Subject: jumping kangaroo kit for schools

Hello,

We sell construction kits to schools and to parents, and have them made under contract. We want a jumping mechanical kangaroo: a kit that a pupil of ten or so builds and then watches hop across a smooth floor or table indoors. It has to teach, so every step from motor to feet must be visible in the finished toy. The same pieces should also build a second, much slower gait. We expect to sell 30,000 a year.

It runs on one 1.5 V alkaline AA cell (IEC LR6), draws about 1 W and should run for an hour. We supply our standard 130-size motor, with its two leads attached: 20.1 x 15.1 mm, body 25 mm long, 2 mm shaft, 7,000 rpm at 0.59 mN m and 0.66 A, stalling at 2.5 mN m. Wheels from our other kits fit a 3 mm hexagon shaft, so please keep that for the driven shaft. A switch on the toy gives forward, off and reverse.

On a fresh cell both hind feet should clear the floor by at least 3 mm. Switched off, it must stand by itself. Our box allows 200 mm long, 90 mm wide and 130 mm tall, and the toy should weigh no more than 130 g with its cell. Allow for landings of 14 N under each hind foot and 8 N under the tip of the tail, and for a finger pushing the switch with 20 N.

Pupils have a small screwdriver and their hands: no glue, no soldering, no press.

The factory is a toy moulder with a small metalwork shop. The volume carries one mould insert for each moulded piece. Its people pack kits and have time for one small bench operation, not for assembly.

Kind regards,
Product manager, school kits

---

## What a hop asks of a small motor

The feet leave the floor only if the cranks let the body fall away from them faster than gravity. At the crank pin that means r x ω² well above 9.8 m/s². The motor must also lift the toy: 118 g weighs 1.16 N.

Other cases are the landing (14 N per foot, 8 N at the tail), a 20 N finger on the switch, and a pupil who takes the drive apart to change the gait.

## Choosing the kick

| Question | Chosen | Alternative | Why the alternative loses |
|---|---|---|---|
| Guiding the leg | Crank below, wire rod from the foreleg to the leg's top | Leg's top slides in a slot | The top moves about 10 mm, 13 to 19 mm above the plate. A slot needs two more uprights; the forelegs are there already |
| Reduction | 13.3 to 1 | 16.6 to 1 | 422 rpm on 5 mm gives 9.8 m/s², no more than gravity |
| Crank radius for hopping | 5 mm | 7.4 mm | Lifting takes about 1.16 x 7.4 = 8.6 mN m; the drive gives 6.3 |
| Motor | Lengthwise, with a crown gear | Crosswise, spur gears only | 36.7 mm over shaft and tail plus two 1.2 mm walls is 39.1 mm, the whole 40 mm plate, with no place beside it for mounting screws |

At 13.3 to 1 the cranks turn at 7,000 / 13.3 = 526 rpm, or 55 rad/s. The pin reaches 0.005 x 55² = 15 m/s², about 1.5 g. Torque is 0.59 x 13.3 x 0.8 = 6.3 mN m running, against about 1.16 x 5 = 5.8 mN m to lift the toy. Stalled, the drive gives about 27 mN m, so it will lift the toy. Whether it keeps 526 rpm isn't shown: the 80 % is a guess, and the torque over a whole turn has still to be worked out.

Each side is a four-bar linkage: a 5 mm crank, 42 mm up the leg, a 61 mm rod, and the cross shaft through the forelegs. The rod rocks about 10 degrees and the leg leans between about 34 and 48 degrees. Both cranks sit alike on one shaft, so the feet kick together. The tail makes the third support at rest. It can be set in five places, 12 degrees apart.

## Two gaits from one set of gears

The first stage is a 10-tooth pinion on a 38-tooth crown gear; the second is 12 teeth on 42. All are module 0.5, and the shafts lie 13.5 mm apart. A spare 42/12 step wheel idles in the fast build. In the slow build it adds another 3.5 to 1, which makes 46.6 to 1 and 150 rpm. For this the two shafts change places, so all four brass eyelets are alike. Their 3.6 mm bore takes both the hexagon's 3.46 mm corners and the 3.5 mm gear pin. The rods move to the forelegs' upper holes, and a guard under the plate keeps the gear case off the floor.

The crown mesh is the delicate place. It is 0.95 mm deep with a contact ratio of 1.3, which falls to 1 once the mesh has opened by 0.27 mm. A rib in the case therefore stands 0.05 mm behind the crown, right at the mesh.

## Following a landing through the leg

- **Foot:** 14 N acts 30 mm ahead of the first panel's rear edge. Counting only the 1.6 mm web, 11.3 mm deep: 14 x 30 / 34 = 12 MPa. ABS bears about 40.
- **Rod:** 14 x 41 / 40 = 14 N of pull, 3 mm off the shank at the upper eye: 14 x 3 / 0.17 = 250 MPa, little for spring wire.
- **Shaft:** about 15 N at the crank pin, 19.5 mm outside the eyelet: 15 x 19.5 / 2.8 = 105 MPa in C45 steel.
- **Tail:** 8 N acts 25.8 mm behind the screw's flange. With 2 mm of thickness throughout: 8 x 25.8 / 7.7 = 27 MPa. This is a smaller margin than the foot's, and leaves out the sharp step round the flange's seat and fatigue: an hour can bring 60 x 526 = 32,000 landings.

The leg turns by its acetal pivot plate on a brass sleeve. The sleeve is 11 mm long and the leg's stack 10.4 mm, so the crank screw clamps the sleeve and leaves the leg free.

## What each family is made of

| Pieces | Material | Process | What it asks of the shape |
|---|---|---|---|
| Plate, head, legs, tail, guard, brackets | ABS, orange and pale | Injection moulding | Mostly 3 mm plates (tail 2.5 mm), 1 degree of draft |
| Gear case, switch case, base, lever | Clear ABS | Injection moulding | 1.2 mm case walls; the works stay visible |
| Cell holder | ABS | Injection moulding | Two slides for the end faces |
| Gears, spacer, cranks, pivot plates, rod pins, collars | Acetal | Injection moulding | The 42-tooth wheels fill through three gates |
| Shaft caps; cell strap | LDPE; HDPE | Injection moulding | Soft enough to fit by hand |
| Eyelets | Brass C260 | Cold heading | Flange upset, bore pierced |
| Gear pin, cross shaft | Steel C10C | Cold heading | Collar and points formed by blows |
| Output shaft | Steel C45 | Sawn hexagon bar, turned ends | A groove for each crank |
| Link rods | Spring steel | Wire bending | Both eyes in one plane |
| Contacts, wipers | Phosphor bronze; spring steel for the minus contact | Stamping | Strip 0.1 to 0.25 mm |
| Crank sleeves; terminal sleeves | Brass tube; rubber tube | Cut to length | Plain tubes |

At 30,000 a year each moulded piece has its own insert. The foot can therefore be moulded in one with its leg, in a left and a right. The customer supplies the motor; cell, leads (the plus lead with its fuse) and 21 screws are bought.

## Cell on top, switch below

The cell lies above the plate, where fingers reach it, under a strap that slides aside. The motor hangs below in a socket, with a sprung hook behind its end bell.

The switch sits under the plate near the tail. Two bronze wipers bridge four contacts in pairs to reverse the motor, and are open in the middle. Four leads gather in a hook on the plate's left edge. At the cell and the switch, each bare end goes through a slot in its tab and folds back under a rubber sleeve. The motor comes with its leads attached, so the pupil solders nothing. The factory's one bench operation is heat-staking the wipers to the lever.

## Building and rebuilding

1. Screw on the brackets and head.
2. Press in the eyelets and pinion, fill the right half of the gear case, and close it with three screws.
3. Screw the gearbox under the plate, snap in the guard and add the forelegs.
4. Fit the switch, holder and leads.
5. Push on both cranks with like holes in line, pass the cross shaft through, and hang the legs.
6. Add the tail, cell and strap, then connect the front lead: the strap is a closed loop and must go on first.

Cranks, output wheel and caps are meant to come off by hand for the other gait. The cranks are held by a bead in the shaft's groove.

## Against the brief

| Target | Verdict |
|---|---|
| 200 x 90 x 130 mm | Met: about 181 long, 80 over the crank screws, about 115 at the ears in the steepest stance |
| 130 g | Met: 118 g with cell |
| 1.5 V, about 1 W | Met: 1.5 x 0.66 = 1 W |
| One hour | To be tested: it takes 0.66 Ah |
| 3 mm hop on a fresh cell | To be tested; estimate 3 to 5 mm at the rated 525 rpm, less with the fuse; if it falls short, the weight or the reduction must change |
| Stands when off | To be tested; the centre of mass should lie about 25 mm behind the toes with the cranks as drawn, and about 10 mm less at the worst crank angle |
| Second gait | 150 rpm by the gears; the walk is to be tested |
| 14 N and 8 N landings | Foot, rod, output shaft and tail hold a single landing by calculation. The tail's fatigue is open: work it out with the step, and thicken the tail there if it fails. The rest of the load path is to be tested |
| 20 N on the switch | Lever about 16 MPa, stop about 21 MPa; whole switch to be tested |
| Forward, off, reverse | Met |
| Motor, AA cell, 3 mm hexagon | Sizes met: socket for 20.1 x 15.1 mm, bay for a cell of 14.5 x 50.5 mm, shaft 3 mm across flats. The model's motor has a knurl under the pinion, which you don't mention: does yours? |
| Visible works | Met: clear cases, open linkage |
| Screwdriver and hands only | To be tested: the pinion's bore is 0.015 mm tight and the eyelets' seats 0.01 mm, which asks a push by hand of up to 200 x 0.015 / 0.06 = 50 N and 200 x 0.01 / 0.07 = 29 N; at 0.06 and 0.07 mm they may need 200 N, leaning on a table, which is too much for a pupil of ten, so both fits need tolerances that rule it out. The gears keep the eyelets in, and a landing that drives the motor back asks the pinion for up to 2 x 15 x 5 / 13.3 = 11 N mm, or 11 N of grip at the shaft's 1 mm radius, which is to be tested on this bore; the cranks may need 65 to 90 N, to be tested with pupils, and their 0.04 mm grip eased if they can't manage |
| 30,000 a year | One insert for each moulded piece; not costed |

The hop fades with the cell. By estimate the toes hardly lift at 1.3 V, and near 1.2 V the toy only shuffles, so the hour will not all be hopping and rechargeable cells disappoint. I would leave this so, to stay with one cell and few pieces; does an hour that begins with hops and ends in a shuffle suit you?

The plus lead is bought with a resettable fuse at its cell end. Without it only the alkaline cell's own resistance would limit a short circuit, and a pupil who swaps two leads at the switch could get a cell hot enough to burn. The fuse is of the low-resistance kind made for battery packs: about 0.05 ohm takes 0.66 x 0.05 = 0.03 V, where a common one of 0.3 ohm would take 0.2 V and the hop with it. The model draws the lead, but not the fuse's body. Whether it keeps a shorted cell cool, and what it costs the hop, has to be tested before the kit is released.

design.py (build123d, millimetres) builds the pieces and their assembly, and ends with product, the parts list, where each made piece names the folder of its shop programs. Its other words: bodies: what moves as one, the first standing still; joins: how the copies of a body hold; joints: a tree, each at 0 in the pose drawn; stops: copies that meet at the end of a range; loops: pins that close a linkage; couples: gears, screws, belts and cables; cables: drawn only; order: each copy with the way it comes from, and how far; show: about six seconds of the product at work; limbs: a latch, tab or flap that bends as part of its piece; yearly: how many are made in a year; spec: the ratings, loads, sizes and flows of such a product; drives: what moves each axis; balances: it walks, flies, swims or balances. Part 1 of 2:

FILE: design.py
"""Mechanical kangaroo kit in its fast build: one motor, two cranks, two four-bar hind legs."""

from functools import cache
from math import acos, asin, atan2, cos, degrees, pi, radians, sin, sqrt, tan

from build123d import *


# Body frame: u from the plate's front edge to the tail, y across (left is -y), w up from the plate's underside.
LEFT, RIGHT = -1, 1
SIDES = (LEFT, RIGHT)

# Mouldings and screws
DRAFT = 1
SEAT_DRAFT = 0.6
THICK = 3  # the orange plates
WALL = 1.2  # cases and holder
EDGE_R = 0.5
LEAD_IN = 0.3
CAP_PRESS, CRANK_PRESS, GEAR_PRESS, EYELET_PRESS, PINION_PRESS = 0.09, 0.04, 0.01, 0.01, 0.015  # interference of the pressed fits
SNAP_PLAY, SNAP_SLIT, BARB, BARB_LONG, BARB_SLOPE = 0.1, 1.2, 0.4, 1.3, 25  # split pegs that snap through their holes
SNAP_ROOM = 0.25  # from a barb to the face that it catches on, with the peg pushed home
FLOAT = 0.2  # end float and running play
PILOT_2, CLEAR_2, SINK_2 = 1.6, 2.2, 4.2  # holes for 2 mm tapping screws
PILOT_3, CLEAR_3 = 2.4, 3.2  # holes for 3 mm tapping screws
HEAD_SINK = 1  # counterbore of the bracket screws
BOSS_D = 6.4
RIB = 1.2

# Body plate
PLATE_HALF, PLATE_NOSE_HALF, PLATE_SHOULDER_U = 20, 8, 12
PLATE_HIP_U, PLATE_END_U, PLATE_END_HALF = 107, 148.5, 4.4
MOUNT_U, MOUNT_Y, MOUNT_TOP, MOUNT_PAD = 75.5, 15.5, 12, 1  # tall bosses for the gearbox screws
LEAD_SLOT_U, LEAD_SLOT_Y, LEAD_SLOT = 45, -13, (8, 4.4)
HOOK_U, HOOK_LENGTH, HOOK_GAP, HOOK_BAR, HOOK_THICK = 100, 11, 2.4, 1.8, 2.5

# Angle brackets
BRACKET_WIDE, BRACKET_LEG, BRACKET_WALL = 7, 10.5, 1.8
BRACKET_HOLE, BRACKET_RIB_WIDE, BRACKET_RIB_HIGH = 7.5, 4.2, 4
GUIDE_HIGH, GUIDE_END = 1, 1  # ribs that keep a bracket from turning; a cross rib closes those of the head's bracket

# Head, as (half width, w)
EAR_NOTCH, EAR_INNER, EAR_TIP, EAR_OUTER = (0, 14.5), (3, 22), (9.2, 29.6), (10.3, 20)
EAR_TIP_R, NECK, BROW = 1.8, (7.2, 10), (6.8, 1.5)
EAR_PANEL, EAR_PANEL_DEEP = ((2.3, 15.5), (4.4, 20.6), (7.8, 24.6), (8.7, 19.4), (7.6, 13.8)), 0.9
MUZZLE_W, MUZZLE_R, MUZZLE_BEND = -21.5, 4.6, 11
EYE, EYE_D, EYE_HIGH, NOSE_D, NOSE_HIGH = (2.8, -2), 2.6, 1, 6, 1.3

# Forelegs and cross shaft
FORELEG_U, FORELEG_TOP, FORELEG_END = 18.4, -0.5, -42.5
FORELEG_WIDE, FORELEG_PAW, FORELEG_PAW_R = 12.5, 9, 3.2
SLOW_HOLE_W, FAST_HOLE_W, FORELEG_BOSS = -13.5, -29, 4
FORELEG_Y = PLATE_HALF - THICK
CROSS_D, CROSS_LENGTH = 3, 70
CROSS_KNURL = 4  # length of the knurl under each cap, which is rolled but not drawn

# Link rods, their collars, caps and pins
ROD_D, ROD_CENTRES, ROD_Y = 1.2, 61, 27.7
JOURNAL_D, EYE_R, ROD_NECK_R, EYE_WRAP = 4.6, 3, 2, 275
JOURNAL_LONG = ROD_D + 2 * FLOAT
COLLAR_D = 6.5
CAP_FLANGE_D, CAP_FLANGE, CAP_ROOT_D, CAP_TIP_D, CAP_LONG, CAP_VENT = 7, 1.3, 6, 4.8, 8, 1.2
PIN_HEAD_D, PIN_HEAD = 6.5, 1.5
PIN_D, PIN_GRIP, PIN_FORK = 3.4, 6.5, 1  # the shank, which is split from 1 inside the boss

# Hind legs, from the crank pin
LEG_Y, LEG_WIDE, LEG_PIVOTS, LEG_TOP, LEG_CORNER_R = 29, 20, 42, 47, 3
LEG_BOSS, LEG_INNER_BOSS_D = 4.5, 7.6
SOLE_HEEL, SOLE_TOE, INSTEP_HEEL, INSTEP_TOE, TOE_X = -20.3, -21.4, -5.8, -15.3, -45
TOE_R, TOE_TOP_R, HEEL_R = 4, 1.6, 1.8
FOOT_RIM, FOOT_PANEL_DEEP, FOOT_RIB_X = 2.4, 0.7, -9
JOGGLE, JOGGLE_HIGH = 1.5, 2  # the foot is moulded in one with the upright, and stands this far further out
HEEL_STUDS, STUD_D = ((-5.7, -16.5), (5.7, -16.5)), 3.2
EJECTOR_MARKS, MARK_D, MARK_DEEP = ((-22, -16.3), (4.8, -13.6)), 2.6, 0.1
PIVOT_LONG, PIVOT_WIDE, PIVOT_THICK, PIVOT_WALL = 20, 8.6, 4, 1.3
PIVOT_SCREW_X, PIVOT_SINK, PIVOT_BOSS_D, PIVOT_BOSS = 6, 0.6, 7.2, 1.3
PIVOT_PILOT_D, PIVOT_PILOT = 6.2, 1.2  # spigot into the leg
SLEEVE_D, SLEEVE_WALL, SLEEVE_LONG = 4, 0.45, 11  # keeps the crank screw from clamping the leg

# Cranks
# The first hole is the one for hopping; all four set the stride of the slow build. The cranks are handed, so that like holes lie in line.
CRANK_RADII, CRANK_ANGLE = (5, 6.6, 5.8, 7.4), 171
CRANK_D, CRANK_Y, CRANK_THICK, CRANK_BOSS, CRANK_WEB = 22, 19.5, 2, 5, 2.2
CRANK_HUB_D = 6
CRANK_BOSS_D = 6.2
HEX_ENTRY, HEX_PLAY = 4.5, 0.05  # the hexagon seat has a tapered mouth, slides on the shaft and grips only beyond the bead
NICK_AT, NICK_WIDE, NICK_D, BEAD_D = 23, 1.5, 2.8, 3.2  # a bead in each crank drops into a groove in the shaft
CRANK_FACE_Y = CRANK_Y + CRANK_THICK + CRANK_BOSS

# Tail
TAIL_U, TAIL_THICK, TAIL_WIDE, TAIL_LONG, TAIL_TIP_WIDE, TAIL_TIP_R = 142.5, 2.5, 12.5, 29.5, 9, 2
ARM_LONG, ARM_ROOT_WIDE, ARM_TIP_WIDE, ARM_TIP_THICK, ARM_STEP = 23.5, 9, 3.4, 1.4, 0.3
DETENT_R, DETENT_STEP, DETENT_PLACES, DETENT_D, DETENT_DEEP, GROOVE_DEEP = 21.5, 12, 5, 2.4, 0.5, 0.8
TAIL_SWING = DETENT_STEP * (DETENT_PLACES - 1) / 2
TAIL_LIFT = 2.2  # degrees that the arm bends to leave a detent
TAIL_BOSS, FLANGE_SEAT_D = 3, 9.5
FLANGE_D, FLANGE_THICK = 7.5, 0.5  # of the tail screw's head

# Belly guard
GUARD_U, GUARD_WIDE, GUARD_POST, GUARD_DEEP, GUARD_BAR = 90, 5, 3.8, 29, 2.8
GUARD_BOSS_TOP = 6
GUARD_PEG_D, GUARD_FORK = 3.4, -1.5

# Gears
# Fast build, as drawn: 38/10 x 42/12 = 13.3 to 1. Front: crown gear on the gear pin. Rear: spacer, output gear and, idle, the step gear on the output shaft.
# Slow build, of the same pieces: 13.3 x 42/12 = 46.6 to 1. Front: crown gear, loose, and output gear, flat face to the left wall, on the output shaft.
# Rear: the gear pin with its collar to the right, the spacer, and the step gear turned over.
# The rods then go to the upper holes of the forelegs, and it walks: the feet reach 6 below the line of forelegs and guard, and lift 4 above it.
MODULE, PRESSURE, SHIFT, PINION_SHIFT, BACKLASH = 0.5, 20, 0.3, 0.1, 0.04
PINION_TEETH, CROWN_TEETH, SMALL_TEETH, OUTPUT_TEETH = 10, 38, 12, 42
CROWN_RATIO, SPUR_RATIO = CROWN_TEETH / PINION_TEETH, OUTPUT_TEETH / SMALL_TEETH
SHAFT_PITCH = MODULE * (SMALL_TEETH + OUTPUT_TEETH) / 2
AXIS_W, CROWN_U = -12.5, 70
OUTPUT_U = CROWN_U + SHAFT_PITCH
PINION_U, PINION_LONG = 56.8, 5
# The first mesh is 0.95 deep with a contact ratio of 1.3, and stays above 1 until it has opened by 0.27
CROWN_INNER_R, CROWN_OUTER_R, CROWN_TIP_Y, CROWN_ROOT_Y, CROWN_BACKLASH = 9.3, 10.5, 2.1, 3.2, 0.11
CROWN_BACK_Y, CROWN_WEB, CROWN_BOSS_D, CROWN_BOSS = 5.4, 1.4, 7.6, 3
OUTPUT_WIDE, OUTPUT_WEB, OUTPUT_RIM_R, OUTPUT_BOSS_D, OUTPUT_HUB = 3, 1.5, 8.4, 7, 4.5
STEP_WIDE, STEP_LONG = 2, 6.7  # the step gear
GATE_RING_R, GATE_D, GATE_DIMPLE_D, GATE_DIMPLE = 6, 0.9, 2.4, 0.4  # three pin gates in the web, each sunk in a dimple
HEX_AF, OUTPUT_LONG = 3, 50
SHAFT_BORE = 3.6  # runs on the hexagon's corners and on the gear pin
GEAR_PIN_D, GEAR_PIN_LONG, GEAR_PIN_COLLAR_D = 3.5, 25, 4.6  # the collar is as long as the output gear, whose place it takes
SPACER_D, RUNNING_BORE = 5.2, 3.65

# Gear case, from the crown gear's axis and the parting
CASE_HALF, CASE_SIDE, CASE_CORNER_R = -AXIS_W, 11, 2.6
CASE_REAR, CASE_STEP, NECK_SIDE = SHAFT_PITCH + CASE_HALF, -6.5, 4.8
CASE_SCREWS = ((-13, 9.4), (-13, -9.4), (CASE_REAR - CASE_CORNER_R, CASE_CORNER_R - CASE_HALF))
CASE_DOWEL, DOWEL_D, DOWEL_LONG = (CASE_REAR - CASE_CORNER_R, CASE_HALF - CASE_CORNER_R), 2, 2.5
CASE_POST_D, NECK_POST_D, NECK_POST = 4.4, 5.4, 6.5
BEARING_D, BEARING_IN, BEARING_OUT = 7.6, 8.5, 12.5
EYELET_D, EYELET_FLANGE_D, EYELET_FLANGE = 4.6, 6, 0.5
LUG_WIDE, LUG_THICK, LUG_END = 8, 2, 18.7
REAR_WINDOW = (-7, 3, 7.5)  # lower edge, upper edge, depth
STEP_WINDOW = (10.2, 9.2)  # half height and depth of the window in the step, which the output gear of the slow build runs in
SOCKET_LONG, BULKHEAD, SOCKET_PLAY, NOSE_PLAY = 10, 1.5, 0.15, 0.04  # seat of the FA-130 motor
GRIP_RIB_AT, GRIP_RIB, MOTOR_GRIP = 4.6, 1, 0.04  # two ribs in each half, which the case screws draw on to the motor's flats
THRUST_PLAY, THRUST_RIB_R = 0.05, 8.4  # a rib backs the crown gear right behind the mesh, so that it can neither float nor tilt away
LATCH_HALF, LATCH_HOOK, LATCH_REACH, LATCH_PLAY = 6, 2.6, 1.6, 0.3
EYELET_SEAT = BEARING_IN + EYELET_FLANGE  # the flange lies inside, where the gears keep it in
CRANK_HUB_Y = BEARING_OUT + 0.25  # the two crank hubs locate the output shaft
GEAR_END_Y = BEARING_IN - FLOAT / 2  # where the stack on each shaft ends
OUTPUT_Y = STEP_LONG + FLOAT / 2 - GEAR_END_Y  # the output gear's flat face
SPACER_Y = OUTPUT_Y + OUTPUT_HUB + FLOAT / 2
SMALL_END_Y = OUTPUT_HUB + FLOAT / 2 - GEAR_END_Y

# Motor: FA-130 frame
MOTOR_U, MOTOR_D, MOTOR_FLATS, MOTOR_CAN, MOTOR_BELL = 51.5, 20.1, 15.1, 20, 5
MOTOR_NOSE_D, MOTOR_NOSE, MOTOR_TAIL_D, MOTOR_TAIL = 6.15, 1.6, 10, 2.3
MOTOR_SHAFT_D, MOTOR_SHAFT, MOTOR_TAG_X, MOTOR_TAG = 2, 9.4, 5.2, 1.8
MOTOR_KNURL, KNURL_TEETH, KNURL_DEEP = 3.5, 12, 0.12  # straight knurl under the pinion
MOTOR_DIMPLE, MOTOR_DIMPLE_AT, MOTOR_KEY = (7, 8, 2.8), 12, (2.4, 1.2, 0.5)
MOTOR_BRUSH_BOX = (7.6, 3.6, 1.2)
MOTOR_LONG = MOTOR_CAN + MOTOR_BELL

# Cell holder, from the middle of the cell bay: IEC LR6 (AA)
CELL_D, CELL_LONG, CELL_NUB_D, CELL_NUB = 14.3, 50.3, 5.1, 1.2
HOLDER_U, HOLDER_W, HOLDER_LONG, HOLDER_HALF, HOLDER_FLAT, HOLDER_TOP = 61, 16, 60, 8.5, 4, 7.4
BAY_FRONT, BAY_REAR, BAY_HALF, HOLDER_SCREW_X = -27, 28, 7.45, 15.5
COUNTERSUNK_D, COUNTERSUNK_HIGH = 3.8, 0.9  # heads of the screws under the cell
SCALLOP_WIDE, SCALLOP_DEEP = 20, 6.5
END_SLOT_Y, END_SLOT = 6.2, (1.2, 6.6, 1)
STRAP_STOP_X, STRAP_STOP, STRAP_WIDE, STRAP_THICK, STRAP_GRIP = 18.4, (1.4, 0.5, 4.5), 2.4, 1.3, 0.03
STRAP_PAD = (7, 0.6)
CELL_ROOM = 50.9  # from the plus contact to two shoulders, which stop the cell in a fall before it overbends its spring

# Contacts and terminals
STRIP, STRIP_R = 0.25, 0.75
TAB_WIDE, TAB_TIP_R, TAB_OUT, TAB_SLIT = 2.6, 1.2, 5, (1.8, 2.8)
TAB_EYE, TAB_EYE_AT = (2.4, 1.1), 1.9  # the slot for the wire, and its middle from the tip
CONTACT_HALF, CONTACT_LOW, CONTACT_NOTCH = 5, -5, (1.2, 1.8)
LIP_ROOT, LIP_SLOPE, LIP_LONG = 4.2, 25, 3.1  # the top of the plus contact leans back and leads the cell's nub in
# The spring behind the cell is bent 3.2 further than it sits: about 3 N on a cell of 49.2 and 4.5 N on one of 50.5
LEAF_STRIP, LEAF_R, LEAF_ROOT, LEAF_SLOPE, LEAF_CREST, LEAF_LIP, LEAF_FLAT, LEAF_FREE = 0.2, 0.8, 6.3, 13.5, 45, 1.2, 0.3, 21
# A sleeve is drawn as cut; its bore is 3.8 round and is stretched by half over the tab, which is 5.7 round
TUBE_D, TUBE_BORE, TUBE_LONG, TUBE_GAP = 4.2, 1.2, 3.2, 0.7
LEAD_D = 1.3

# Reversing switch, from its pivot
SWITCH_U, SWITCH_HALF, SWITCH_REAR, SWITCH_DEEP, SWITCH_FLOOR = 104.5, 8.5, 11, 9, -7.6
SWITCH_THROW, SWITCH_PILLAR_D, SWITCH_BOSS_D, SWITCH_BOSS_TOP = 45, 4.2, 4.6, 5
STOP_R, STOP_D, SWITCH_PEG_D, SWITCH_PEG = 8.8, 3.2, 1.8, 1.8
ROTOR_D, ROTOR_HUB_D, ROTOR_FACE, ROTOR_THICK = 13.4, 6.8, -5.8, 1.8
LEVER_WIDE, LEVER_LONG, LEVER_THICK, LEVER_TAB, LEVER_TAB_LOW = 4.5, 16, 3, 1.8, -7.5
LEVER_LOW = ROTOR_FACE + ROTOR_THICK
STOP_ANGLE = SWITCH_THROW + degrees(asin((LEVER_WIDE + STOP_D) / 2 / STOP_R))
TRACK_R, PAD_INNER_R, TERMINAL_R = 5.5, 3.8, 8.2
BASE_HALF, BASE_PLAY, LEDGE_R = 7, 0.05, 6.9  # the contacts are clamped between the base and a ledge in the case
# A sprung arm in the case drops its pip into one of three notches in the rotor: about 45 N mm, or 3 N at the lever's end
CLICK_ANGLE, CLICK_R, CLICK_HALF, CLICK_TIP_R, CLICK_LIFT = 18, 5.9, 1, 0.3, 4.4
CLICK_ARM_X, CLICK_ARM_ROOT, CLICK_ARM_TIP, CLICK_ARM_END, CLICK_ROOM_X = 7.4, 1.45, 0.95, 3.7, 5.6
TERMINAL_ANGLES, WIPER_ANGLES = (45, 135, 225, 315), (135, 315)
WIPER_R = TRACK_R * cos(radians(SWITCH_THROW))
WIPER_STRIP, WIPER_BEND_R, WIPER_WIDE, WIPER_FLAT, WIPER_LIP, WIPER_PEG_D = 0.1, 0.3, 2, 0.9, 0.6, 1.1
WIPER_SLOPE, WIPER_FREE, WIPER_HOLE = 32, 7, 1.2  # each arm is bent 0.35 further than it sits
WIPER_WAIST, STAKE_D, STAKE_HIGH, STAKE_GAP = (1.6, 3), 2, 0.5, 0.05  # the wiper is wider beside its hole, and free to bow under the stake's head


def polar(r, angle):
    return r * cos(radians(angle)), r * sin(radians(angle))


def slope(high, angle=DRAFT):
    return abs(high) * tan(radians(angle))


# The four-bar of each side: output shaft A, crank pin B, leg top C, cross shaft D, each as (u, w)
A, D = Vector(OUTPUT_U, AXIS_W), Vector(FORELEG_U, FAST_HOLE_W)
SOLE_RISE = (SOLE_HEEL - SOLE_TOE) / (LEG_WIDE / 2 - TOE_X)
TAIL_TIP = Vector(TAIL_U + TAIL_LONG, THICK)


def four_bar(crank):
    """B, C and the angles of rod and leg at that angle of the crank."""
    b = A + Vector(polar(CRANK_RADII[0], crank))
    span = b - D
    rod = degrees(atan2(span.Y, span.X) + acos((span.length**2 + ROD_CENTRES**2 - LEG_PIVOTS**2) / (2 * span.length * ROD_CENTRES)))
    c = D + Vector(polar(ROD_CENTRES, rod))
    return b, c, rod, degrees(atan2((c - b).Y, (c - b).X)) - 90


def stance(crank):
    """The body's pitch when toes and tail are on the floor."""
    b, _, _, leg = four_bar(crank)
    reach = TAIL_TIP - b - Vector(TOE_X + TOE_R, SOLE_TOE + TOE_R * (1 + SOLE_RISE)).rotate(Axis.Z, leg)
    return degrees(atan2(reach.Y, reach.X) + asin(TOE_R / reach.length))


B, C, ROD_ANGLE, LEG_ANGLE = four_bar(CRANK_ANGLE)
CROWN_ANGLE = 180 / SMALL_TEETH - SPUR_RATIO * CRANK_ANGLE
PINION_ANGLE = 180 / PINION_TEETH - CROWN_RATIO * CROWN_ANGLE

PITCH = max(stance(crank) for crank in range(0, 360, 5))
BODY = Pos(0, 0, TAIL_TIP.X * sin(radians(PITCH)) - TAIL_TIP.Y * cos(radians(PITCH))) * Rot(0, PITCH, 0)


# Features that many pieces share; each works on the piece being built

O, STANDING = [(0, 0)], (Align.CENTER, Align.CENTER, Align.MIN)


def post(places, d, z0, z1, taper=DRAFT, mode=Mode.ADD):
    """Round bosses or cored pockets, d across at z0 and narrowing toward z1."""
    high = abs(z1 - z0)
    with Locations([Location((*place, z0), (0 if z1 > z0 else 180, 0, 0)) for place in places]):
        if taper:
            Cone(d / 2, d / 2 - slope(high, taper), high, align=STANDING, mode=mode)
        else:
            Cylinder(d / 2, high, align=STANDING, mode=mode)


def bore(places, d, z0, z1):
    """Straight pin holes."""
    post(places, d, z0, z1, 0, Mode.SUBTRACT)


def deep_bore(places, d, z0, z1):
    """Holes on long core pins, which narrow from z0 to z1 and are d across at half depth."""
    post(places, d + slope(z1 - z0, SEAT_DRAFT), z0, z1, SEAT_DRAFT, Mode.SUBTRACT)


def lead_in(places, d, z, way):
    """Chamfers at the mouths of holes that run from z up (1) or down (-1)."""
    post(places, d + 2 * LEAD_IN, z, z + way * 1.5 * LEAD_IN, 45, Mode.SUBTRACT)


def split_peg(d, root, fork, seat):
    """A peg along z, split from z = fork; the barbs of its two prongs spring out along x over the face at z = seat."""
    barb, slit = seat + SNAP_ROOM, seat + 3 * BARB_LONG - fork
    with BuildPart() as peg:
        post(O, d, root, barb, 0)
        with BuildSketch(Plane.XY.offset(barb)):
            SlotOverall(d + 2 * BARB, d)
        extrude(amount=BARB_LONG, taper=BARB_SLOPE)
        with BuildSketch(Plane.XZ):
            with Locations((0, fork + slit / 2)):
                SlotOverall(slit, SNAP_SLIT, rotation=90)
        extrude(amount=d, both=True, mode=Mode.SUBTRACT)
    return peg.part


def pad(x0, x1, y0, y1, z0, z1, r=0, taper=DRAFT, mode=Mode.ADD):
    """A rib, block or pocket, to size at z0 and narrowing toward z1."""
    with BuildSketch() as root:
        Rectangle(abs(x1 - x0), abs(y1 - y0))
        if r:
            fillet(root.vertices(), r)
    block = extrude(root.sketch, abs(z1 - z0), taper=taper, mode=Mode.PRIVATE)
    return add(Location(((x0 + x1) / 2, (y0 + y1) / 2, z0), (0 if z1 > z0 else 180, 0, 0)) * block, mode=mode)


def outline(corners, plane=Plane.XY):
    """A polygon through (x, y) or (x, y, corner radius)."""
    anticlockwise = sum(a[0] * b[1] - a[1] * b[0] for a, b in zip(corners, [*corners[1:], corners[0]])) > 0
    with BuildSketch() as shape:
        Polygon(*(c[:2] for c in (corners if anticlockwise else corners[::-1])), align=None)
        for x, y, r in (c for c in corners if len(c) == 3):
            fillet(shape.vertices().sort_by_distance((x, y, 0))[0], r)
    return plane * shape.face()


def both_sides(half):
    """Completes an outline that is symmetric about its x axis."""
    return [*half, *((x, -y, *r) for x, y, *r in reversed(half))]


def turned(profile):
    """A round body about z through (radius, z)."""
    revolve(outline(profile, Plane.XZ), Axis.Z)


def top_edges(piece):
    return piece.faces().sort_by(Axis.Z)[-1].outer_wire().edges()


def hexagon(across_flats, z=0):
    """Flats face along y."""
    with BuildSketch(Plane.XY.offset(z)) as shape:
        RegularPolygon(across_flats / 2, 6, major_radius=False)
    return shape.sketch


def base_radius(teeth):
    return MODULE * teeth / 2 * cos(radians(PRESSURE))


def half_tooth(teeth, shift, r):
    """Half the angle, in radians, that an involute tooth takes up at radius r."""
    pressure, here = radians(PRESSURE), acos(min(base_radius(teeth) / r, 1))
    thick = MODULE * (pi / 2 + 2 * shift * tan(pressure)) - BACKLASH
    return thick / (MODULE * teeth) + tan(pressure) - pressure - tan(here) + here


def gear_outline(teeth, shift, z=0):
    """Involute teeth, the first on +x."""
    pitch_r, base_r = MODULE * teeth / 2, base_radius(teeth)
    root_r, tip_r = pitch_r - MODULE * (1.25 - shift), pitch_r + MODULE * (1 + shift)

    def flank(r, centre, side):
        return polar(r, centre + side * degrees(half_tooth(teeth, shift, r)))

    low_r, step = max(root_r, base_r), 360 / teeth
    radii = [low_r + (tip_r - low_r) * f for f in (0, 0.2, 0.55, 1)]
    with BuildSketch(Plane.XY.offset(z)) as shape:
        with BuildLine():
            for centre in (k * step for k in range(teeth)):
                for side in SIDES:
                    Spline([flank(r, centre, side) for r in radii])
                    if root_r < base_r:
                        Line(flank(root_r, centre, side), flank(base_r, centre, side))
                ThreePointArc(flank(tip_r, centre, -1), polar(tip_r, centre), flank(tip_r, centre, 1))
                ThreePointArc(flank(root_r, centre, 1), polar(root_r, centre + step / 2), flank(root_r, centre + step, -1))
        make_face()
    return shape.sketch


def bent_line(start, heading, moves, plane=Plane.XY):
    """The centre line of a wire or strip: a number is a straight, (angle, radius) a bend to the left."""
    here = Vector(start)
    with BuildLine() as path:
        for move in moves:
            ahead = Vector(polar(1, heading))
            if isinstance(move, tuple):
                here = JernArc(here, ahead, move[1], move[0]) @ 1
                heading += move[0]
            else:
                here = Line(here, here + ahead * move) @ 1
    return plane * Wire(path.edges())


def bent_strip(start, heading, moves, thick, plane):
    """The edge view of a strip, from its centre line."""
    edges = []
    for side in SIDES:
        moved = [(m[0], m[1] - side * thick / 2 * m[0] / abs(m[0])) if isinstance(m, tuple) else m for m in moves]
        edges.append(bent_line(Vector(start) + Vector(polar(side * thick / 2, heading + 90)), heading, moved))
    with BuildSketch() as shape:
        with BuildLine():
            add(edges)
            for end in (0, 1):
                Line(edges[0] @ end, edges[1] @ end)
        make_face()
    return plane * shape.face()


GUIDE_IN = BRACKET_WIDE / 2 + FLOAT / 2
BRACKET_SCREWS = [(FORELEG_U, side * (FORELEG_Y - BRACKET_HOLE)) for side in SIDES]
HOLDER_POSTS = [(HOLDER_U + side * HOLDER_SCREW_X, 0) for side in SIDES]
SWITCH_STOPS = [polar(STOP_R, side * STOP_ANGLE) for side in SIDES]
SWITCH_PEG_HOLES = [(SWITCH_U + x, y) for x, y in SWITCH_STOPS]
DETENT_ANGLES = [180 - TAIL_SWING + k * DETENT_STEP for k in range(DETENT_PLACES)]


# The orange pieces

def bracket_frame(start, plane):
    """The U-shaped rib round a leg of the head's bracket, which runs along x from its corner."""
    end, out = BRACKET_LEG + FLOAT / 2, GUIDE_IN + RIB
    return outline(both_sides([(end, GUIDE_IN), (start, GUIDE_IN), (start, out), (end + GUIDE_END, out, EDGE_R)]), plane)


@cache
def make_body_plate():
    mounts = [(MOUNT_U, side * MOUNT_Y) for side in SIDES]
    sockets = [(GUARD_U, side * MOUNT_Y) for side in SIDES]
    hook_y, hook_end, seat = -PLATE_HALF - HOOK_GAP, HOOK_U + HOOK_LENGTH, HOLDER_W - HOLDER_HALF
    with BuildPart() as plate:
        half = [(0, PLATE_NOSE_HALF, 2), (PLATE_SHOULDER_U, PLATE_HALF, 2), (PLATE_HIP_U, PLATE_HALF, 25), (PLATE_END_U, PLATE_END_HALF, 4)]
        extrude(outline(both_sides(half)), THICK, taper=DRAFT)
        fillet(top_edges(plate), EDGE_R)
        # hook that gathers the four leads
        hook = [(HOOK_U, hook_y, 0.7), (HOOK_U, hook_y - HOOK_BAR, 0.7), (hook_end, hook_y - HOOK_BAR, 2), (hook_end, 3 - PLATE_HALF),
                (hook_end - HOOK_BAR, 3 - PLATE_HALF), (hook_end - HOOK_BAR, hook_y, 0.7)]
        extrude(outline(hook), HOOK_THICK, taper=DRAFT)
        # bosses on top
        post(mounts, BOSS_D, THICK, MOUNT_TOP)
        post(sockets, BOSS_D, THICK, GUARD_BOSS_TOP)
        post([(SWITCH_U, 0)], SWITCH_BOSS_D, THICK, SWITCH_BOSS_TOP)
        post(HOLDER_POSTS, BOSS_D - 1, THICK, seat)
        for u, _ in HOLDER_POSTS:
            pad(u - RIB / 2, u + RIB / 2, -HOLDER_FLAT, HOLDER_FLAT, THICK, seat)
        pad(HOLDER_POSTS[1][0] - 9, HOLDER_POSTS[1][0], -RIB / 2, RIB / 2, THICK, seat)
        extrude(bracket_frame(1, Plane.XY.offset(THICK)), GUIDE_HIGH, taper=DRAFT)
        # bosses and guide ribs below
        post(mounts, BOSS_D, 0, -MOUNT_PAD)
        post([(TAIL_U, 0)], BOSS_D, 0, -TAIL_BOSS)
        for side in SIDES:
            for way in SIDES:
                u = FORELEG_U + way * GUIDE_IN
                pad(u, u + way * RIB, side * (FORELEG_Y - BRACKET_LEG), side * (FORELEG_Y - 2), 0, -GUIDE_HIGH)
                u = MOUNT_U + way * (LUG_WIDE + FLOAT) / 2
                pad(u, u + way * RIB, side * (MOUNT_Y - 2), side * (MOUNT_Y + 2), 0, -MOUNT_PAD - 1)
        # screw and peg holes
        deep_bore(mounts, PILOT_3, MOUNT_TOP, -MOUNT_PAD)
        deep_bore(HOLDER_POSTS, PILOT_2, seat, 0)
        bore([(TAIL_U, 0)], PILOT_3, -TAIL_BOSS, THICK)
        bore([(SWITCH_U, 0)], PILOT_2, 0, SWITCH_BOSS_TOP)
        bore(sockets, GUARD_PEG_D + SNAP_PLAY, 0, GUARD_BOSS_TOP)
        lead_in(sockets, GUARD_PEG_D + SNAP_PLAY, 0, 1)
        bore(SWITCH_PEG_HOLES, SWITCH_PEG_D + FLOAT, 0, THICK)
        bore([*BRACKET_SCREWS, (BRACKET_HOLE, 0)], CLEAR_2, 0, THICK)
        bore(BRACKET_SCREWS, SINK_2, THICK - HEAD_SINK, THICK)
        bore([(BRACKET_HOLE, 0)], SINK_2, 0, HEAD_SINK)
        with BuildSketch():
            with Locations((LEAD_SLOT_U, LEAD_SLOT_Y)):
                SlotOverall(*LEAD_SLOT)
        extrude(amount=THICK, mode=Mode.SUBTRACT)
        # groove with five detents for the tail
        with BuildSketch(Plane.XY.offset(THICK)):
            with BuildLine():
                arc = CenterArc((TAIL_U, 0), DETENT_R, DETENT_ANGLES[0], 2 * TAIL_SWING, mode=Mode.PRIVATE)
            SlotArc(arc, DETENT_D + 1.5 * FLOAT)
        extrude(amount=-GROOVE_DEEP, mode=Mode.SUBTRACT)
        detents = [(TAIL_U + x, y) for x, y in (polar(DETENT_R, a) for a in DETENT_ANGLES)]
        post(detents, DETENT_D, THICK - GROOVE_DEEP, THICK - GROOVE_DEEP - DETENT_DEEP, 45, Mode.SUBTRACT)
    return plate.part


def head_back():
    """The back of the head as (w, forward): upright behind the brow, leaning forward below it."""
    low, high = MUZZLE_W - 8 * MUZZLE_R, 2 * EAR_TIP[1]
    return [(low, slope(BROW[1] - low, MUZZLE_BEND)), (BROW[1], 0), (high, 0)]


@cache
def make_head():
    """x across, y up, z forward from the back."""
    screw = [(0, THICK + BRACKET_HOLE)]
    back = head_back()
    face_plane = Plane((0, BROW[1], THICK), (1, 0, 0), (0, *polar(1, 90 - MUZZLE_BEND)))
    with BuildPart() as head:
        with BuildSketch() as shape:
            with BuildLine():
                ThreePointArc(EAR_NOTCH, EAR_INNER, EAR_TIP)
                ThreePointArc(EAR_TIP, EAR_OUTER, NECK)
                Line(NECK, (MUZZLE_R, MUZZLE_W))
                mirror(about=Plane.YZ)
                CenterArc((0, MUZZLE_W), MUZZLE_R, 180, 180)
            make_face()
            fillet(shape.vertices().group_by(Axis.Y)[-1], EAR_TIP_R)
            fillet(shape.vertices().filter_by_position(Axis.Y, NECK[1] - 0.1, NECK[1] + 0.1), 12)
            fillet(shape.vertices().filter_by_position(Axis.Y, MUZZLE_W - 0.1, MUZZLE_W + 0.1), 3)
            fillet(shape.vertices().sort_by_distance((*EAR_NOTCH, 0))[0], EDGE_R)
        extrude(amount=3 * THICK)
        draft(head.faces() - head.faces().filter_by(Axis.Z), Plane.XY, DRAFT)
        extrude(outline([*back, *((w, z + THICK) for w, z in reversed(back))], Plane.YZ), 2 * EAR_OUTER[0], both=True, mode=Mode.INTERSECT)
        front = head.faces().filter_by(lambda face: face.normal_at().Z > 0.9)
        fillet([edge for edge in front.edges() if not all(edge in face.edges() for face in front)], EDGE_R)
        # thin panels in the ears
        for z, way in ((0, 1), (THICK, -1)):
            with BuildSketch(Plane.XY.offset(z)):
                with BuildLine():
                    ThreePointArc(*EAR_PANEL[:3])
                    ThreePointArc(*EAR_PANEL[2:])
                    Line(EAR_PANEL[-1], EAR_PANEL[0])
                make_face()
                mirror(about=Plane.YZ)
            extrude(amount=EAR_PANEL_DEEP, dir=(0, 0, way), mode=Mode.SUBTRACT)
        # eyes and nose
        for places, d, high in (([(side * EYE[0], EYE[1]) for side in SIDES], EYE_D, EYE_HIGH), ([(0, MUZZLE_W)], NOSE_D, NOSE_HIGH)):
            with BuildSketch(face_plane):
                with Locations([(x, (w - BROW[1]) / cos(radians(MUZZLE_BEND))) for x, w in places]):
                    Circle(d / 2)
            extrude(amount=high, taper=20)
            fillet(head.edges(Select.LAST).filter_by(GeomType.CIRCLE).group_by(SortBy.RADIUS)[0], 0.7 * high)
        extrude(bracket_frame(2, Plane((0, THICK, 0), (0, 1, 0), (0, 0, -1))), GUIDE_HIGH, taper=DRAFT)
        bore(screw, CLEAR_2, 0, THICK)
        bore(screw, SINK_2, THICK - HEAD_SINK, THICK)
    return head.part


@cache
def make_foreleg():
    """y up from the plate's underside, z outward from the inner face."""
    anchors, screw = [(0, SLOW_HOLE_W), (0, FAST_HOLE_W)], [(0, -BRACKET_HOLE)]
    with BuildPart() as leg:
        top, paw = FORELEG_WIDE / 2, FORELEG_PAW / 2
        extrude(outline([(top, FORELEG_TOP, 0.8), (-top, FORELEG_TOP, 0.8), (-paw, FORELEG_END, FORELEG_PAW_R), (paw, FORELEG_END, FORELEG_PAW_R)]), THICK, taper=DRAFT)
        fillet(top_edges(leg), EDGE_R)
        post(anchors, BOSS_D, THICK, THICK + FORELEG_BOSS)
        for side in SIDES:
            pad(side * GUIDE_IN, side * (GUIDE_IN + RIB), -BRACKET_LEG, -2, 0, -GUIDE_HIGH)
        bore(anchors, CROSS_D + FLOAT, 0, THICK + FORELEG_BOSS)
        lead_in(anchors, CROSS_D + FLOAT, THICK + FORELEG_BOSS, -1)
        lead_in(anchors, CROSS_D + FLOAT, 0, 1)
        bore(screw, CLEAR_2, 0, THICK)
        bore(screw, SINK_2, THICK - HEAD_SINK, THICK)
    return leg.part


PIN_SEAT = ROD_Y + JOURNAL_LONG / 2 - LEG_Y


def instep(x):
    return INSTEP_HEEL + (INSTEP_TOE - INSTEP_HEEL) * (LEG_WIDE / 2 - x) / (LEG_WIDE / 2 - TOE_X)


def sole(x):
    return SOLE_TOE + SOLE_RISE * (x - TOE_X)


def foot():
    """The foot in the leg's coordinates: a rim and a rib round two thin panels."""
    heel, face = LEG_WIDE / 2, JOGGLE + THICK
    panels = ((TOE_X + TOE_R, FOOT_RIB_X - FOOT_RIM / 2 - 0.5), (FOOT_RIB_X + FOOT_RIM / 2, heel - FOOT_RIM))
    with BuildPart() as shape:
        corners = [(heel, INSTEP_HEEL, 0.8), (TOE_X, INSTEP_TOE, TOE_TOP_R), (TOE_X, SOLE_TOE, TOE_R), (heel, SOLE_HEEL, HEEL_R)]
        extrude(outline(corners, Plane.XY.offset(JOGGLE)), THICK, taper=DRAFT)
        fillet(top_edges(shape), EDGE_R)
        for x0, x1 in panels:
            panel = [(x0, instep(x0) - FOOT_RIM, 0.4), (x0, sole(x0) + FOOT_RIM, 0.4), (x1, sole(x1) + FOOT_RIM, 0.4), (x1, instep(x1) - FOOT_RIM, 0.4)]
            for z, way in ((JOGGLE, 1), (face, -1)):
                extrude(outline(panel, Plane.XY.offset(z)), way * FOOT_PANEL_DEEP, mode=Mode.SUBTRACT)
        post(HEEL_STUDS, STUD_D, face - FOOT_PANEL_DEEP, face + 0.3)
        bore(EJECTOR_MARKS, MARK_D, face - FOOT_PANEL_DEEP, face - FOOT_PANEL_DEEP - MARK_DEEP)
    return shape.part


@cache
def make_hind_leg_left():
    """Origin at the crank pin on the inner face, y up the leg, z outward."""
    half, top = LEG_WIDE / 2, [(0, LEG_PIVOTS)]
    screws = [(side * PIVOT_SCREW_X, 0) for side in SIDES]
    inner = CRANK_FACE_Y + 2 * FLOAT - LEG_Y
    with BuildPart() as leg:
        ankle = [(x, instep(x) - JOGGLE_HIGH) for x in (-half, half)]
        extrude(outline([(half, LEG_TOP, LEG_CORNER_R), (-half, LEG_TOP, LEG_CORNER_R), *ankle]), THICK, taper=DRAFT)
        fillet(top_edges(leg), EDGE_R)
        add(foot())
        # seat of the rod pin, with room for its barbs
        post(top, BOSS_D, THICK, THICK + LEG_BOSS)
        fillet(top_edges(leg), 0.3)
        post(top, BOSS_D, 0, PIN_SEAT)
        deep_bore(top, PIN_D + SNAP_PLAY, PIN_SEAT, PIN_SEAT + PIN_GRIP)
        lead_in(top, PIN_D + SNAP_PLAY, PIN_SEAT, 1)
        bore(top, PIN_D + 2 * BARB + SNAP_PLAY, PIN_SEAT + PIN_GRIP, THICK + LEG_BOSS)
        # seat of the pivot plate
        post(O, LEG_INNER_BOSS_D, 0, inner)
        post(screws, SINK_2 - FLOAT, 0, inner + 0.4)
        pad(-PIVOT_SCREW_X, PIVOT_SCREW_X, -1, 1, 0, inner + 0.4)
        bore(O, SLEEVE_D + 2 * FLOAT, inner, THICK)
        bore(O, PIVOT_PILOT_D + FLOAT, THICK - PIVOT_PILOT - FLOAT, THICK)
        lead_in(O, PIVOT_PILOT_D + FLOAT, THICK, -1)
        bore(screws, PILOT_2, inner, THICK)
    return leg.part


@cache
def make_hind_leg_right():
    with BuildPart() as leg:
        add(mirror(make_hind_leg_left(), Plane.YZ, mode=Mode.PRIVATE))
    return leg.part


@cache
def make_tail():
    """Origin at its screw, on the underside."""
    hub, pip = TAIL_WIDE / 2, [(-DETENT_R, 0)]
    with BuildPart() as tail:
        half = [(-ARM_LONG, ARM_TIP_WIDE / 2, 1.2), (-hub + 1, ARM_ROOT_WIDE / 2, 2), (-hub / 2, hub, 4), (TAIL_LONG, TAIL_TIP_WIDE / 2, TAIL_TIP_R)]
        extrude(outline(both_sides(half)), TAIL_THICK, taper=DRAFT)
        fillet(top_edges(tail), 0.4)
        # the front arm thins to a leaf spring, with a pip that drops into the detents
        root = TAIL_THICK - ARM_STEP
        ramp = [(-hub, root), (-hub / 2, root), (-hub / 2, 2 * TAIL_THICK), (-ARM_LONG - 1, 2 * TAIL_THICK), (-ARM_LONG - 1, ARM_TIP_THICK)]
        extrude(outline(ramp, Plane.XZ), TAIL_WIDE, both=True, mode=Mode.SUBTRACT)
        post(O, TAIL_WIDE - 1, root, TAIL_THICK)
        post(pip, DETENT_D - 0.8, TAIL_THICK, ARM_TIP_THICK - 0.3, mode=Mode.SUBTRACT)
        post(pip, DETENT_D, 0, -GROOVE_DEEP, 0)
        post(pip, DETENT_D, -GROOVE_DEEP, -GROOVE_DEEP - DETENT_DEEP + 0.05, 45)
        bore(O, CLEAR_3, 0, TAIL_THICK)
        bore(O, FLANGE_SEAT_D, TAIL_THICK - FLANGE_THICK, TAIL_THICK)
    return tail.part


@cache
def make_belly_guard():
    """x across, y up from the plate's underside, z along the body."""
    outer, inner, bar = MOUNT_Y + GUARD_POST / 2, MOUNT_Y - GUARD_POST / 2, GUARD_BAR - GUARD_DEEP
    with BuildPart() as guard:
        half = [(inner, bar, 0.8), (inner, 0), (outer, 0), (outer, -GUARD_DEEP, 2.2)]
        extrude(outline([*half, *((-x, *rest) for x, *rest in reversed(half))]), GUARD_WIDE / 2, taper=DRAFT)
        fillet(top_edges(guard).filter_by(lambda edge: edge.center().Y < -1), 1.2)
        mirror(about=Plane.XY)
        with Locations([Location((side * MOUNT_Y, 0, 0), (-90, 0, 0)) for side in SIDES]):
            add(split_peg(GUARD_PEG_D, GUARD_FORK, GUARD_FORK, GUARD_BOSS_TOP))
        with BuildSketch():
            with Locations([(side * MOUNT_Y, 0) for side in SIDES]):
                SlotOverall(-2 * GUARD_FORK, SNAP_SLIT, rotation=90)
        extrude(amount=GUARD_WIDE, both=True, mode=Mode.SUBTRACT)
    return guard.part


# Brackets and leg fittings

@cache
def make_bracket():
    """Its two mounting faces are z = 0 and x = 0."""
    half, rib = BRACKET_WIDE / 2, BRACKET_RIB_WIDE / 2
    with BuildPart() as bracket:
        pad(-1, BRACKET_LEG, -half, half, 0, BRACKET_WALL, 0.8)
        pad(-1, BRACKET_WALL + 0.2, -half, half, 0, BRACKET_LEG)
        extrude(outline(both_sides([(-1, rib), (BRACKET_HOLE + rib, rib, rib - 0.1)])), BRACKET_RIB_HIGH, taper=DRAFT)
        top = rib - slope(BRACKET_HOLE + rib)
        rib_face = [(rib, 0), (top, BRACKET_HOLE + rib, top - 0.1), (-top, BRACKET_HOLE + rib, top - 0.1), (-rib, 0)]
        upright = extrude(outline(rib_face, Plane.YZ), BRACKET_RIB_HIGH + 1, mode=Mode.PRIVATE)
        add(upright & pad(-1, BRACKET_RIB_HIGH + 0.1, -half, half, 0, BRACKET_LEG, mode=Mode.PRIVATE))
        split(bisect_by=Plane.YZ)
        bore([(BRACKET_HOLE, 0)], PILOT_2, 0, BRACKET_RIB_HIGH)
        with BuildSketch(Plane.YZ):
            with Locations((0, BRACKET_HOLE)):
                Circle(PILOT_2 / 2)
        extrude(amount=BRACKET_RIB_HIGH + 1, mode=Mode.SUBTRACT)
    return bracket.part


@cache
def make_pivot_plate():
    """z outward from the face that lies on the leg; hollow behind."""
    screws = [(side * PIVOT_SCREW_X, 0) for side in SIDES]
    roof, top = PIVOT_THICK - PIVOT_WALL - PIVOT_SINK, PIVOT_THICK + PIVOT_BOSS
    with BuildPart() as plate:
        with BuildSketch():
            SlotOverall(PIVOT_LONG, PIVOT_WIDE)
        extrude(amount=PIVOT_THICK, taper=DRAFT)
        fillet(top_edges(plate), EDGE_R)
        post(O, PIVOT_BOSS_D, PIVOT_THICK, top)
        fillet(top_edges(plate), 0.3)
        with BuildSketch():
            SlotOverall(PIVOT_LONG - 2 * PIVOT_WALL, PIVOT_WIDE - 2 * PIVOT_WALL)
            Circle(PIVOT_BOSS_D / 2, mode=Mode.SUBTRACT)
            Rectangle(PIVOT_LONG, RIB, mode=Mode.SUBTRACT)
            with Locations(screws):
                Circle(CLEAR_2 / 2 + 0.8, mode=Mode.SUBTRACT)
        extrude(amount=roof, mode=Mode.SUBTRACT)
        post(O, PIVOT_PILOT_D, 0, -PIVOT_PILOT, 0)
        bore(O, SLEEVE_D + FLOAT, -PIVOT_PILOT, top)
        lead_in(O, SLEEVE_D + FLOAT, top, -1)
        bore(screws, CLEAR_2, 0, PIVOT_THICK)
        bore(screws, SINK_2, PIVOT_THICK - PIVOT_SINK, PIVOT_THICK)
    return plate.part

@cache
def make_crank_plate():
    """The left crank: z outward from the disc's inner face; the hole in use lies on +x."""
    holes = [polar(r, 90 * k) for k, r in enumerate(CRANK_RADII)]
    top, hub = CRANK_THICK + CRANK_BOSS, CRANK_HUB_Y - CRANK_Y
    with BuildPart() as crank:
        post(O, CRANK_D, 0, CRANK_THICK)
        fillet(top_edges(crank), EDGE_R)
        post(O, CRANK_HUB_D, 0, hub)
        post(O, CRANK_HUB_D - 0.4, CRANK_THICK, top)
        post(holes, CRANK_BOSS_D, CRANK_THICK, top)
        pad(holes[2][0], holes[0][0], -CRANK_WEB / 2, CRANK_WEB / 2, CRANK_THICK, top)
        pad(-CRANK_WEB / 2, CRANK_WEB / 2, holes[3][1], holes[1][1], CRANK_THICK, top - 1)
        bore(holes, PILOT_3, 0, top)
        lead_in(holes, PILOT_3, top, -1)
        bead, half = NICK_AT - CRANK_Y, NICK_WIDE / 2
        extrude(hexagon(HEX_AF - CRANK_PRESS, hub), OUTPUT_LONG / 2 - CRANK_HUB_Y, mode=Mode.SUBTRACT)
        extrude(hexagon(HEX_AF + HEX_PLAY, hub), bead - hub, mode=Mode.SUBTRACT)
        turned([(BEAD_D / 2, bead - half / 3), (BEAD_D / 2 + FLOAT, bead - half), (BEAD_D / 2 + FLOAT, bead + half), (BEAD_D / 2, bead + half / 3)])
        extrude(hexagon(HEX_AF + HEX_PLAY + 2 * slope(HEX_ENTRY, 2 * DRAFT), hub), HEX_ENTRY, taper=2 * DRAFT, mode=Mode.SUBTRACT)
        lead_in(O, HEX_AF + 2 * LEAD_IN, hub, 1)
    return crank.part


@cache
def make_crank_plate_right():
    with BuildPart() as crank:
        add(mirror(make_crank_plate(), Plane.YZ, mode=Mode.PRIVATE))
    return crank.part


def tube(d, inside, long):
    with BuildPart() as piece:
        with BuildSketch():
            Circle(d / 2)
            Circle(inside / 2, mode=Mode.SUBTRACT)
        extrude(amount=long)
    return piece.part


@cache
def make_crank_sleeve():
    return tube(SLEEVE_D, SLEEVE_D - 2 * SLEEVE_WALL, SLEEVE_LONG)


def rod_moves():
    """The rod from the free end of its front eye, which is centred on the shank; the shank runs under the top eye."""
    neck = degrees(acos(ROD_NECK_R / (ROD_NECK_R + EYE_R)))
    shank = sqrt(ROD_CENTRES**2 - EYE_R**2) - (ROD_NECK_R + EYE_R) * sin(radians(neck))
    return [ROD_D / 2, (-EYE_WRAP, EYE_R), (neck, ROD_NECK_R), shank, (EYE_WRAP, EYE_R), ROD_D / 2]


def rod_start():
    """Where the wire starts and which way it heads, with the eyes at the origin and on +x."""
    lip, (wrap, _), (neck, _), *_ = rod_moves()
    heading = -degrees(asin(EYE_R / ROD_CENTRES)) - neck - wrap
    return Vector(polar(EYE_R, heading + 90)) - Vector(polar(lip, heading)), heading


@cache
def make_link_rod():
    path = bent_line(*rod_start(), rod_moves())
    with BuildPart() as rod:
        with BuildSketch(Plane(path @ 0, z_dir=path % 0)):
            Circle(ROD_D / 2)
        sweep(path=path)
    return rod.part


@cache
def make_rod_pin():
    """y outward from under the head; the slit runs through along z."""
    head, journal = PIN_HEAD_D / 2, JOURNAL_D / 2
    with BuildPart() as pin:
        revolve(outline([(0, -PIN_HEAD), (head, -PIN_HEAD, 0.4), (head, 0), (journal, 0), (journal, JOURNAL_LONG), (0, JOURNAL_LONG)]), Axis.Y)
        with Locations(Location((0, JOURNAL_LONG, 0), (-90, 0, 0))):
            add(split_peg(PIN_D, 0, PIN_FORK, PIN_GRIP))
    return pin.part


COLLAR_LONG = ROD_Y - JOURNAL_LONG / 2 - PLATE_HALF - FORELEG_BOSS


@cache
def make_rod_collar():
    """z outward from the face beside the rod's eye."""
    with BuildPart() as collar:
        post(O, COLLAR_D, 0, -COLLAR_LONG)
        post(O, JOURNAL_D, 0, JOURNAL_LONG, 0)
        bore(O, CROSS_D + FLOAT, -COLLAR_LONG, JOURNAL_LONG)
        lead_in(O, CROSS_D + FLOAT, -COLLAR_LONG, 1)
    return collar.part


CAP_Y = ROD_Y + JOURNAL_LONG / 2


@cache
def make_shaft_cap():
    flange = CAP_FLANGE_D / 2
    with BuildPart() as cap:
        turned([(0, 0), (flange, 0), (flange - slope(CAP_FLANGE), CAP_FLANGE, 0.2), (CAP_ROOT_D / 2, CAP_FLANGE), (CAP_TIP_D / 2, CAP_LONG, 0.5), (0, CAP_LONG)])
        bore(O, CROSS_D - CAP_PRESS, 0, CROSS_LENGTH / 2 - CAP_Y)
        lead_in(O, CROSS_D - CAP_PRESS, 0, 1)
        bore(O, CAP_VENT, 0, CAP_LONG)
    return cap.part


@cache
def make_cross_shaft():
    with BuildPart() as shaft:
        Cylinder(CROSS_D / 2, CROSS_LENGTH)
        chamfer(shaft.edges().filter_by(GeomType.CIRCLE), LEAD_IN)
    return shaft.part


# Gearbox

MOTOR_X = MOTOR_U - CROWN_U
SOCKET_R, SOCKET_FLAT = MOTOR_D / 2 + SOCKET_PLAY, MOTOR_FLATS / 2 + SOCKET_PLAY
SHAFTS = [(0, 0), (SHAFT_PITCH, 0)]


def socket_shape(x0, x1, grow):
    """One side of the 130 frame's flattened round, with drafted ends."""
    r, flat = SOCKET_R + grow, SOCKET_FLAT + grow
    with BuildPart() as shape:
        pad(x0, x1, -2 * r, 2 * r, 0, flat)
        with BuildSketch(Plane.YZ.offset(x0)):
            Circle(r)
        extrude(amount=x1 - x0, mode=Mode.INTERSECT)
    return shape.part


CASE_FRONT = {LEFT: CASE_STEP, RIGHT: MOTOR_X + FLOAT}  # where the wide chamber starts


def case_room(side):
    """The rooms for the gears, the pinion and the motor, with the windows."""
    inside, wall_x = CASE_HALF - WALL, MOTOR_X + BULKHEAD
    with BuildPart() as room:
        pad(max(CASE_FRONT[side] + WALL, wall_x), CASE_REAR - WALL, -inside, inside, 0, CASE_SIDE - WALL)
        add(socket_shape(MOTOR_X - MOTOR_LONG - FLOAT, MOTOR_X + slope(SOCKET_FLAT), 0))
        with BuildSketch(Plane.YZ.offset(MOTOR_X)):
            Circle((MOTOR_NOSE_D + NOSE_PLAY) / 2)
            split(bisect_by=Plane.XZ, keep=Keep.BOTTOM)
        extrude(amount=BULKHEAD + FLOAT)
        pad(CASE_REAR - 2 * WALL, CASE_REAR + WALL, *REAR_WINDOW[:2], 0, REAR_WINDOW[2], taper=3)
        if side == LEFT:
            pad(wall_x, 0, -inside, inside, 0, NECK_SIDE - WALL)
            pad(CASE_STEP - FLOAT, 0, -STEP_WINDOW[0], STEP_WINDOW[0], 0, STEP_WINDOW[1])
        else:
            pad(MOTOR_X + BULKHEAD / 2, -THRUST_RIB_R, -RIB / 2, RIB / 2, CASE_SIDE - WALL, CROWN_BACK_Y + THRUST_PLAY, mode=Mode.SUBTRACT)
        # ribs that grip the motor, ramped at the socket's mouth
        mouth, grip = MOTOR_X - SOCKET_LONG, MOTOR_FLATS / 2 - MOTOR_GRIP
        rib = [(mouth + 0.5, SOCKET_FLAT), (mouth + 2, grip), (MOTOR_X + FLOAT, grip), (MOTOR_X + FLOAT, SOCKET_FLAT)]
        for way in SIDES:
            extrude(outline(rib, Plane.XZ.offset(way * GRIP_RIB_AT)), GRIP_RIB / 2, both=True, mode=Mode.SUBTRACT)
    return room.part


def case_half(side):
    """What both halves share: x to the rear, y up, z outward from the parting."""
    lug_x, lug_top = MOUNT_U - CROWN_U, CASE_HALF - MOUNT_PAD
    lug_draft = slope(MOUNT_Y - CASE_SIDE + WALL / 2, SEAT_DRAFT)
    with BuildPart() as case:
        extrude(outline(both_sides([(CASE_FRONT[side], CASE_HALF), (CASE_REAR, CASE_HALF, CASE_CORNER_R)])), CASE_SIDE, taper=DRAFT)
        fillet(top_edges(case), EDGE_R)
        if side == LEFT:
            pad(CASE_FRONT[RIGHT], CASE_STEP + 1, -CASE_HALF, CASE_HALF, 0, NECK_SIDE)
        add(socket_shape(MOTOR_X - SOCKET_LONG, MOTOR_X + BULKHEAD, WALL))
        add(case_room(side), mode=Mode.SUBTRACT)
        # eyelet seats
        post(SHAFTS, BEARING_D, CASE_SIDE, BEARING_OUT)
        post(SHAFTS, BEARING_D - 0.6, CASE_SIDE - WALL, EYELET_SEAT)
        bore(SHAFTS, EYELET_D - EYELET_PRESS, EYELET_SEAT, BEARING_OUT)
        lead_in(SHAFTS, EYELET_D - EYELET_PRESS, EYELET_SEAT, 1)
        # corner posts and the slotted mounting lug
        post([CASE_SCREWS[2], CASE_DOWEL], CASE_POST_D, CASE_SIDE - WALL, 0, SEAT_DRAFT)
        pad(lug_x - LUG_WIDE / 2, lug_x + LUG_WIDE / 2, lug_top - LUG_THICK - lug_draft, lug_top + lug_draft, CASE_SIDE - WALL / 2, LUG_END, taper=SEAT_DRAFT)
        mouth, root = CLEAR_3 / 2 + slope(LUG_END - MOUNT_Y, 2 * DRAFT), MOUNT_Y - CLEAR_3 / 2
        slot = [(-CLEAR_3 / 2, root, 1.5), (CLEAR_3 / 2, root, 1.5), (mouth, LUG_END + 1), (-mouth, LUG_END + 1)]
        extrude(outline([(lug_x + x, *rest) for x, *rest in slot], Plane.XZ), -2 * CASE_HALF, mode=Mode.SUBTRACT)
    return case.part


@cache
def make_gear_case_left():
    flat, mouth = SOCKET_FLAT + WALL, MOTOR_X - SOCKET_LONG
    with BuildPart() as case:
        add(case_half(LEFT))
        post(CASE_SCREWS[:2], NECK_POST_D, NECK_SIDE - WALL, NECK_POST)
        post(CASE_SCREWS[:2], NECK_POST_D, NECK_SIDE - WALL, 0)
        # U-shaped rib and bar on the motor socket
        pad(mouth + 0.5, MOTOR_X - 0.5, -LATCH_HALF, LATCH_HALF, flat, flat + 0.7, 1.2)
        pad(mouth, MOTOR_X - 0.5 - RIB, RIB - LATCH_HALF, LATCH_HALF - RIB, flat + 1, flat, 0.6, mode=Mode.SUBTRACT)
        pad(mouth + 3, mouth + 3 + RIB, -3.2, 3.2, flat, flat + 0.7, 0.4)
        deep_bore(CASE_SCREWS, PILOT_2, 0, CASE_SIDE)
        deep_bore([CASE_DOWEL], DOWEL_D + FLOAT / 2, 0, CASE_SIDE)
        lead_in([CASE_DOWEL], DOWEL_D, 0, 1)
    return case.part


@cache
def make_gear_case_right():
    flat, back = SOCKET_FLAT + WALL, MOTOR_X - MOTOR_LONG - LATCH_PLAY
    with BuildPart() as case:
        add(case_half(RIGHT))
        post(CASE_SCREWS[:2], CASE_POST_D + 0.4, CASE_SIDE - WALL, 0, SEAT_DRAFT)
        # sprung arm with a ramped hook behind the end bell, so that the motor can be changed in the closed case
        pad(back - LATCH_HOOK, MOTOR_X - SOCKET_LONG + 1, -LATCH_HALF, LATCH_HALF, SOCKET_FLAT, flat)
        tip = SOCKET_FLAT - LATCH_REACH
        hook = [(back, SOCKET_FLAT), (back, tip), (back - 0.6, tip), (back - LATCH_HOOK, SOCKET_FLAT)]
        extrude(outline(hook, Plane.XZ), LATCH_HALF, both=True)
        deep_bore(CASE_SCREWS, CLEAR_2, 0, CASE_SIDE)
        post([CASE_DOWEL], DOWEL_D, 0, -DOWEL_LONG, 0)
        chamfer(case.edges().group_by(Axis.Z)[0], LEAD_IN)
        deep_bore([CASE_DOWEL], DOWEL_D, CASE_SIDE, 2 * WALL)
        mirror(about=Plane.XY, mode=Mode.REPLACE)
    return case.part


@cache
def make_eyelet():
    """z inward from under the flange."""
    inside, outside, flange, end = SHAFT_BORE / 2, EYELET_D / 2, EYELET_FLANGE_D / 2, EYELET_SEAT - BEARING_OUT
    with BuildPart() as eyelet:
        turned([(inside, end), (outside, end, 0.2), (outside, 0), (flange, 0), (flange, EYELET_FLANGE, 0.2), (inside, EYELET_FLANGE, 0.3)])
    return eyelet.part


@cache
def make_pinion():
    with BuildPart() as pinion:
        extrude(gear_outline(PINION_TEETH, PINION_SHIFT), PINION_LONG)
        bore(O, MOTOR_SHAFT_D - PINION_PRESS, 0, MOTOR_U + MOTOR_SHAFT - PINION_U)
        post(O, MOTOR_SHAFT_D + LEAD_IN, 0, LEAD_IN, 45, Mode.SUBTRACT)
    return pinion.part


def crown_tooth(r):
    """A crown tooth's section at radius r: that of the rack which rolls on the pinion there, so that its flanks open outward."""
    rolling = r / CROWN_RATIO
    lean = tan(acos(base_radius(PINION_TEETH) / rolling))
    half = pi * r / CROWN_TEETH - rolling * half_tooth(PINION_TEETH, PINION_SHIFT, rolling) - CROWN_BACKLASH / 2
    flank = [(half + (y - rolling) * lean, CROWN_BACK_Y - y) for y in (CROWN_ROOT_Y, CROWN_TIP_Y)]
    return outline([*flank, *((-x, z) for x, z in reversed(flank))], Plane.YZ.offset(r))
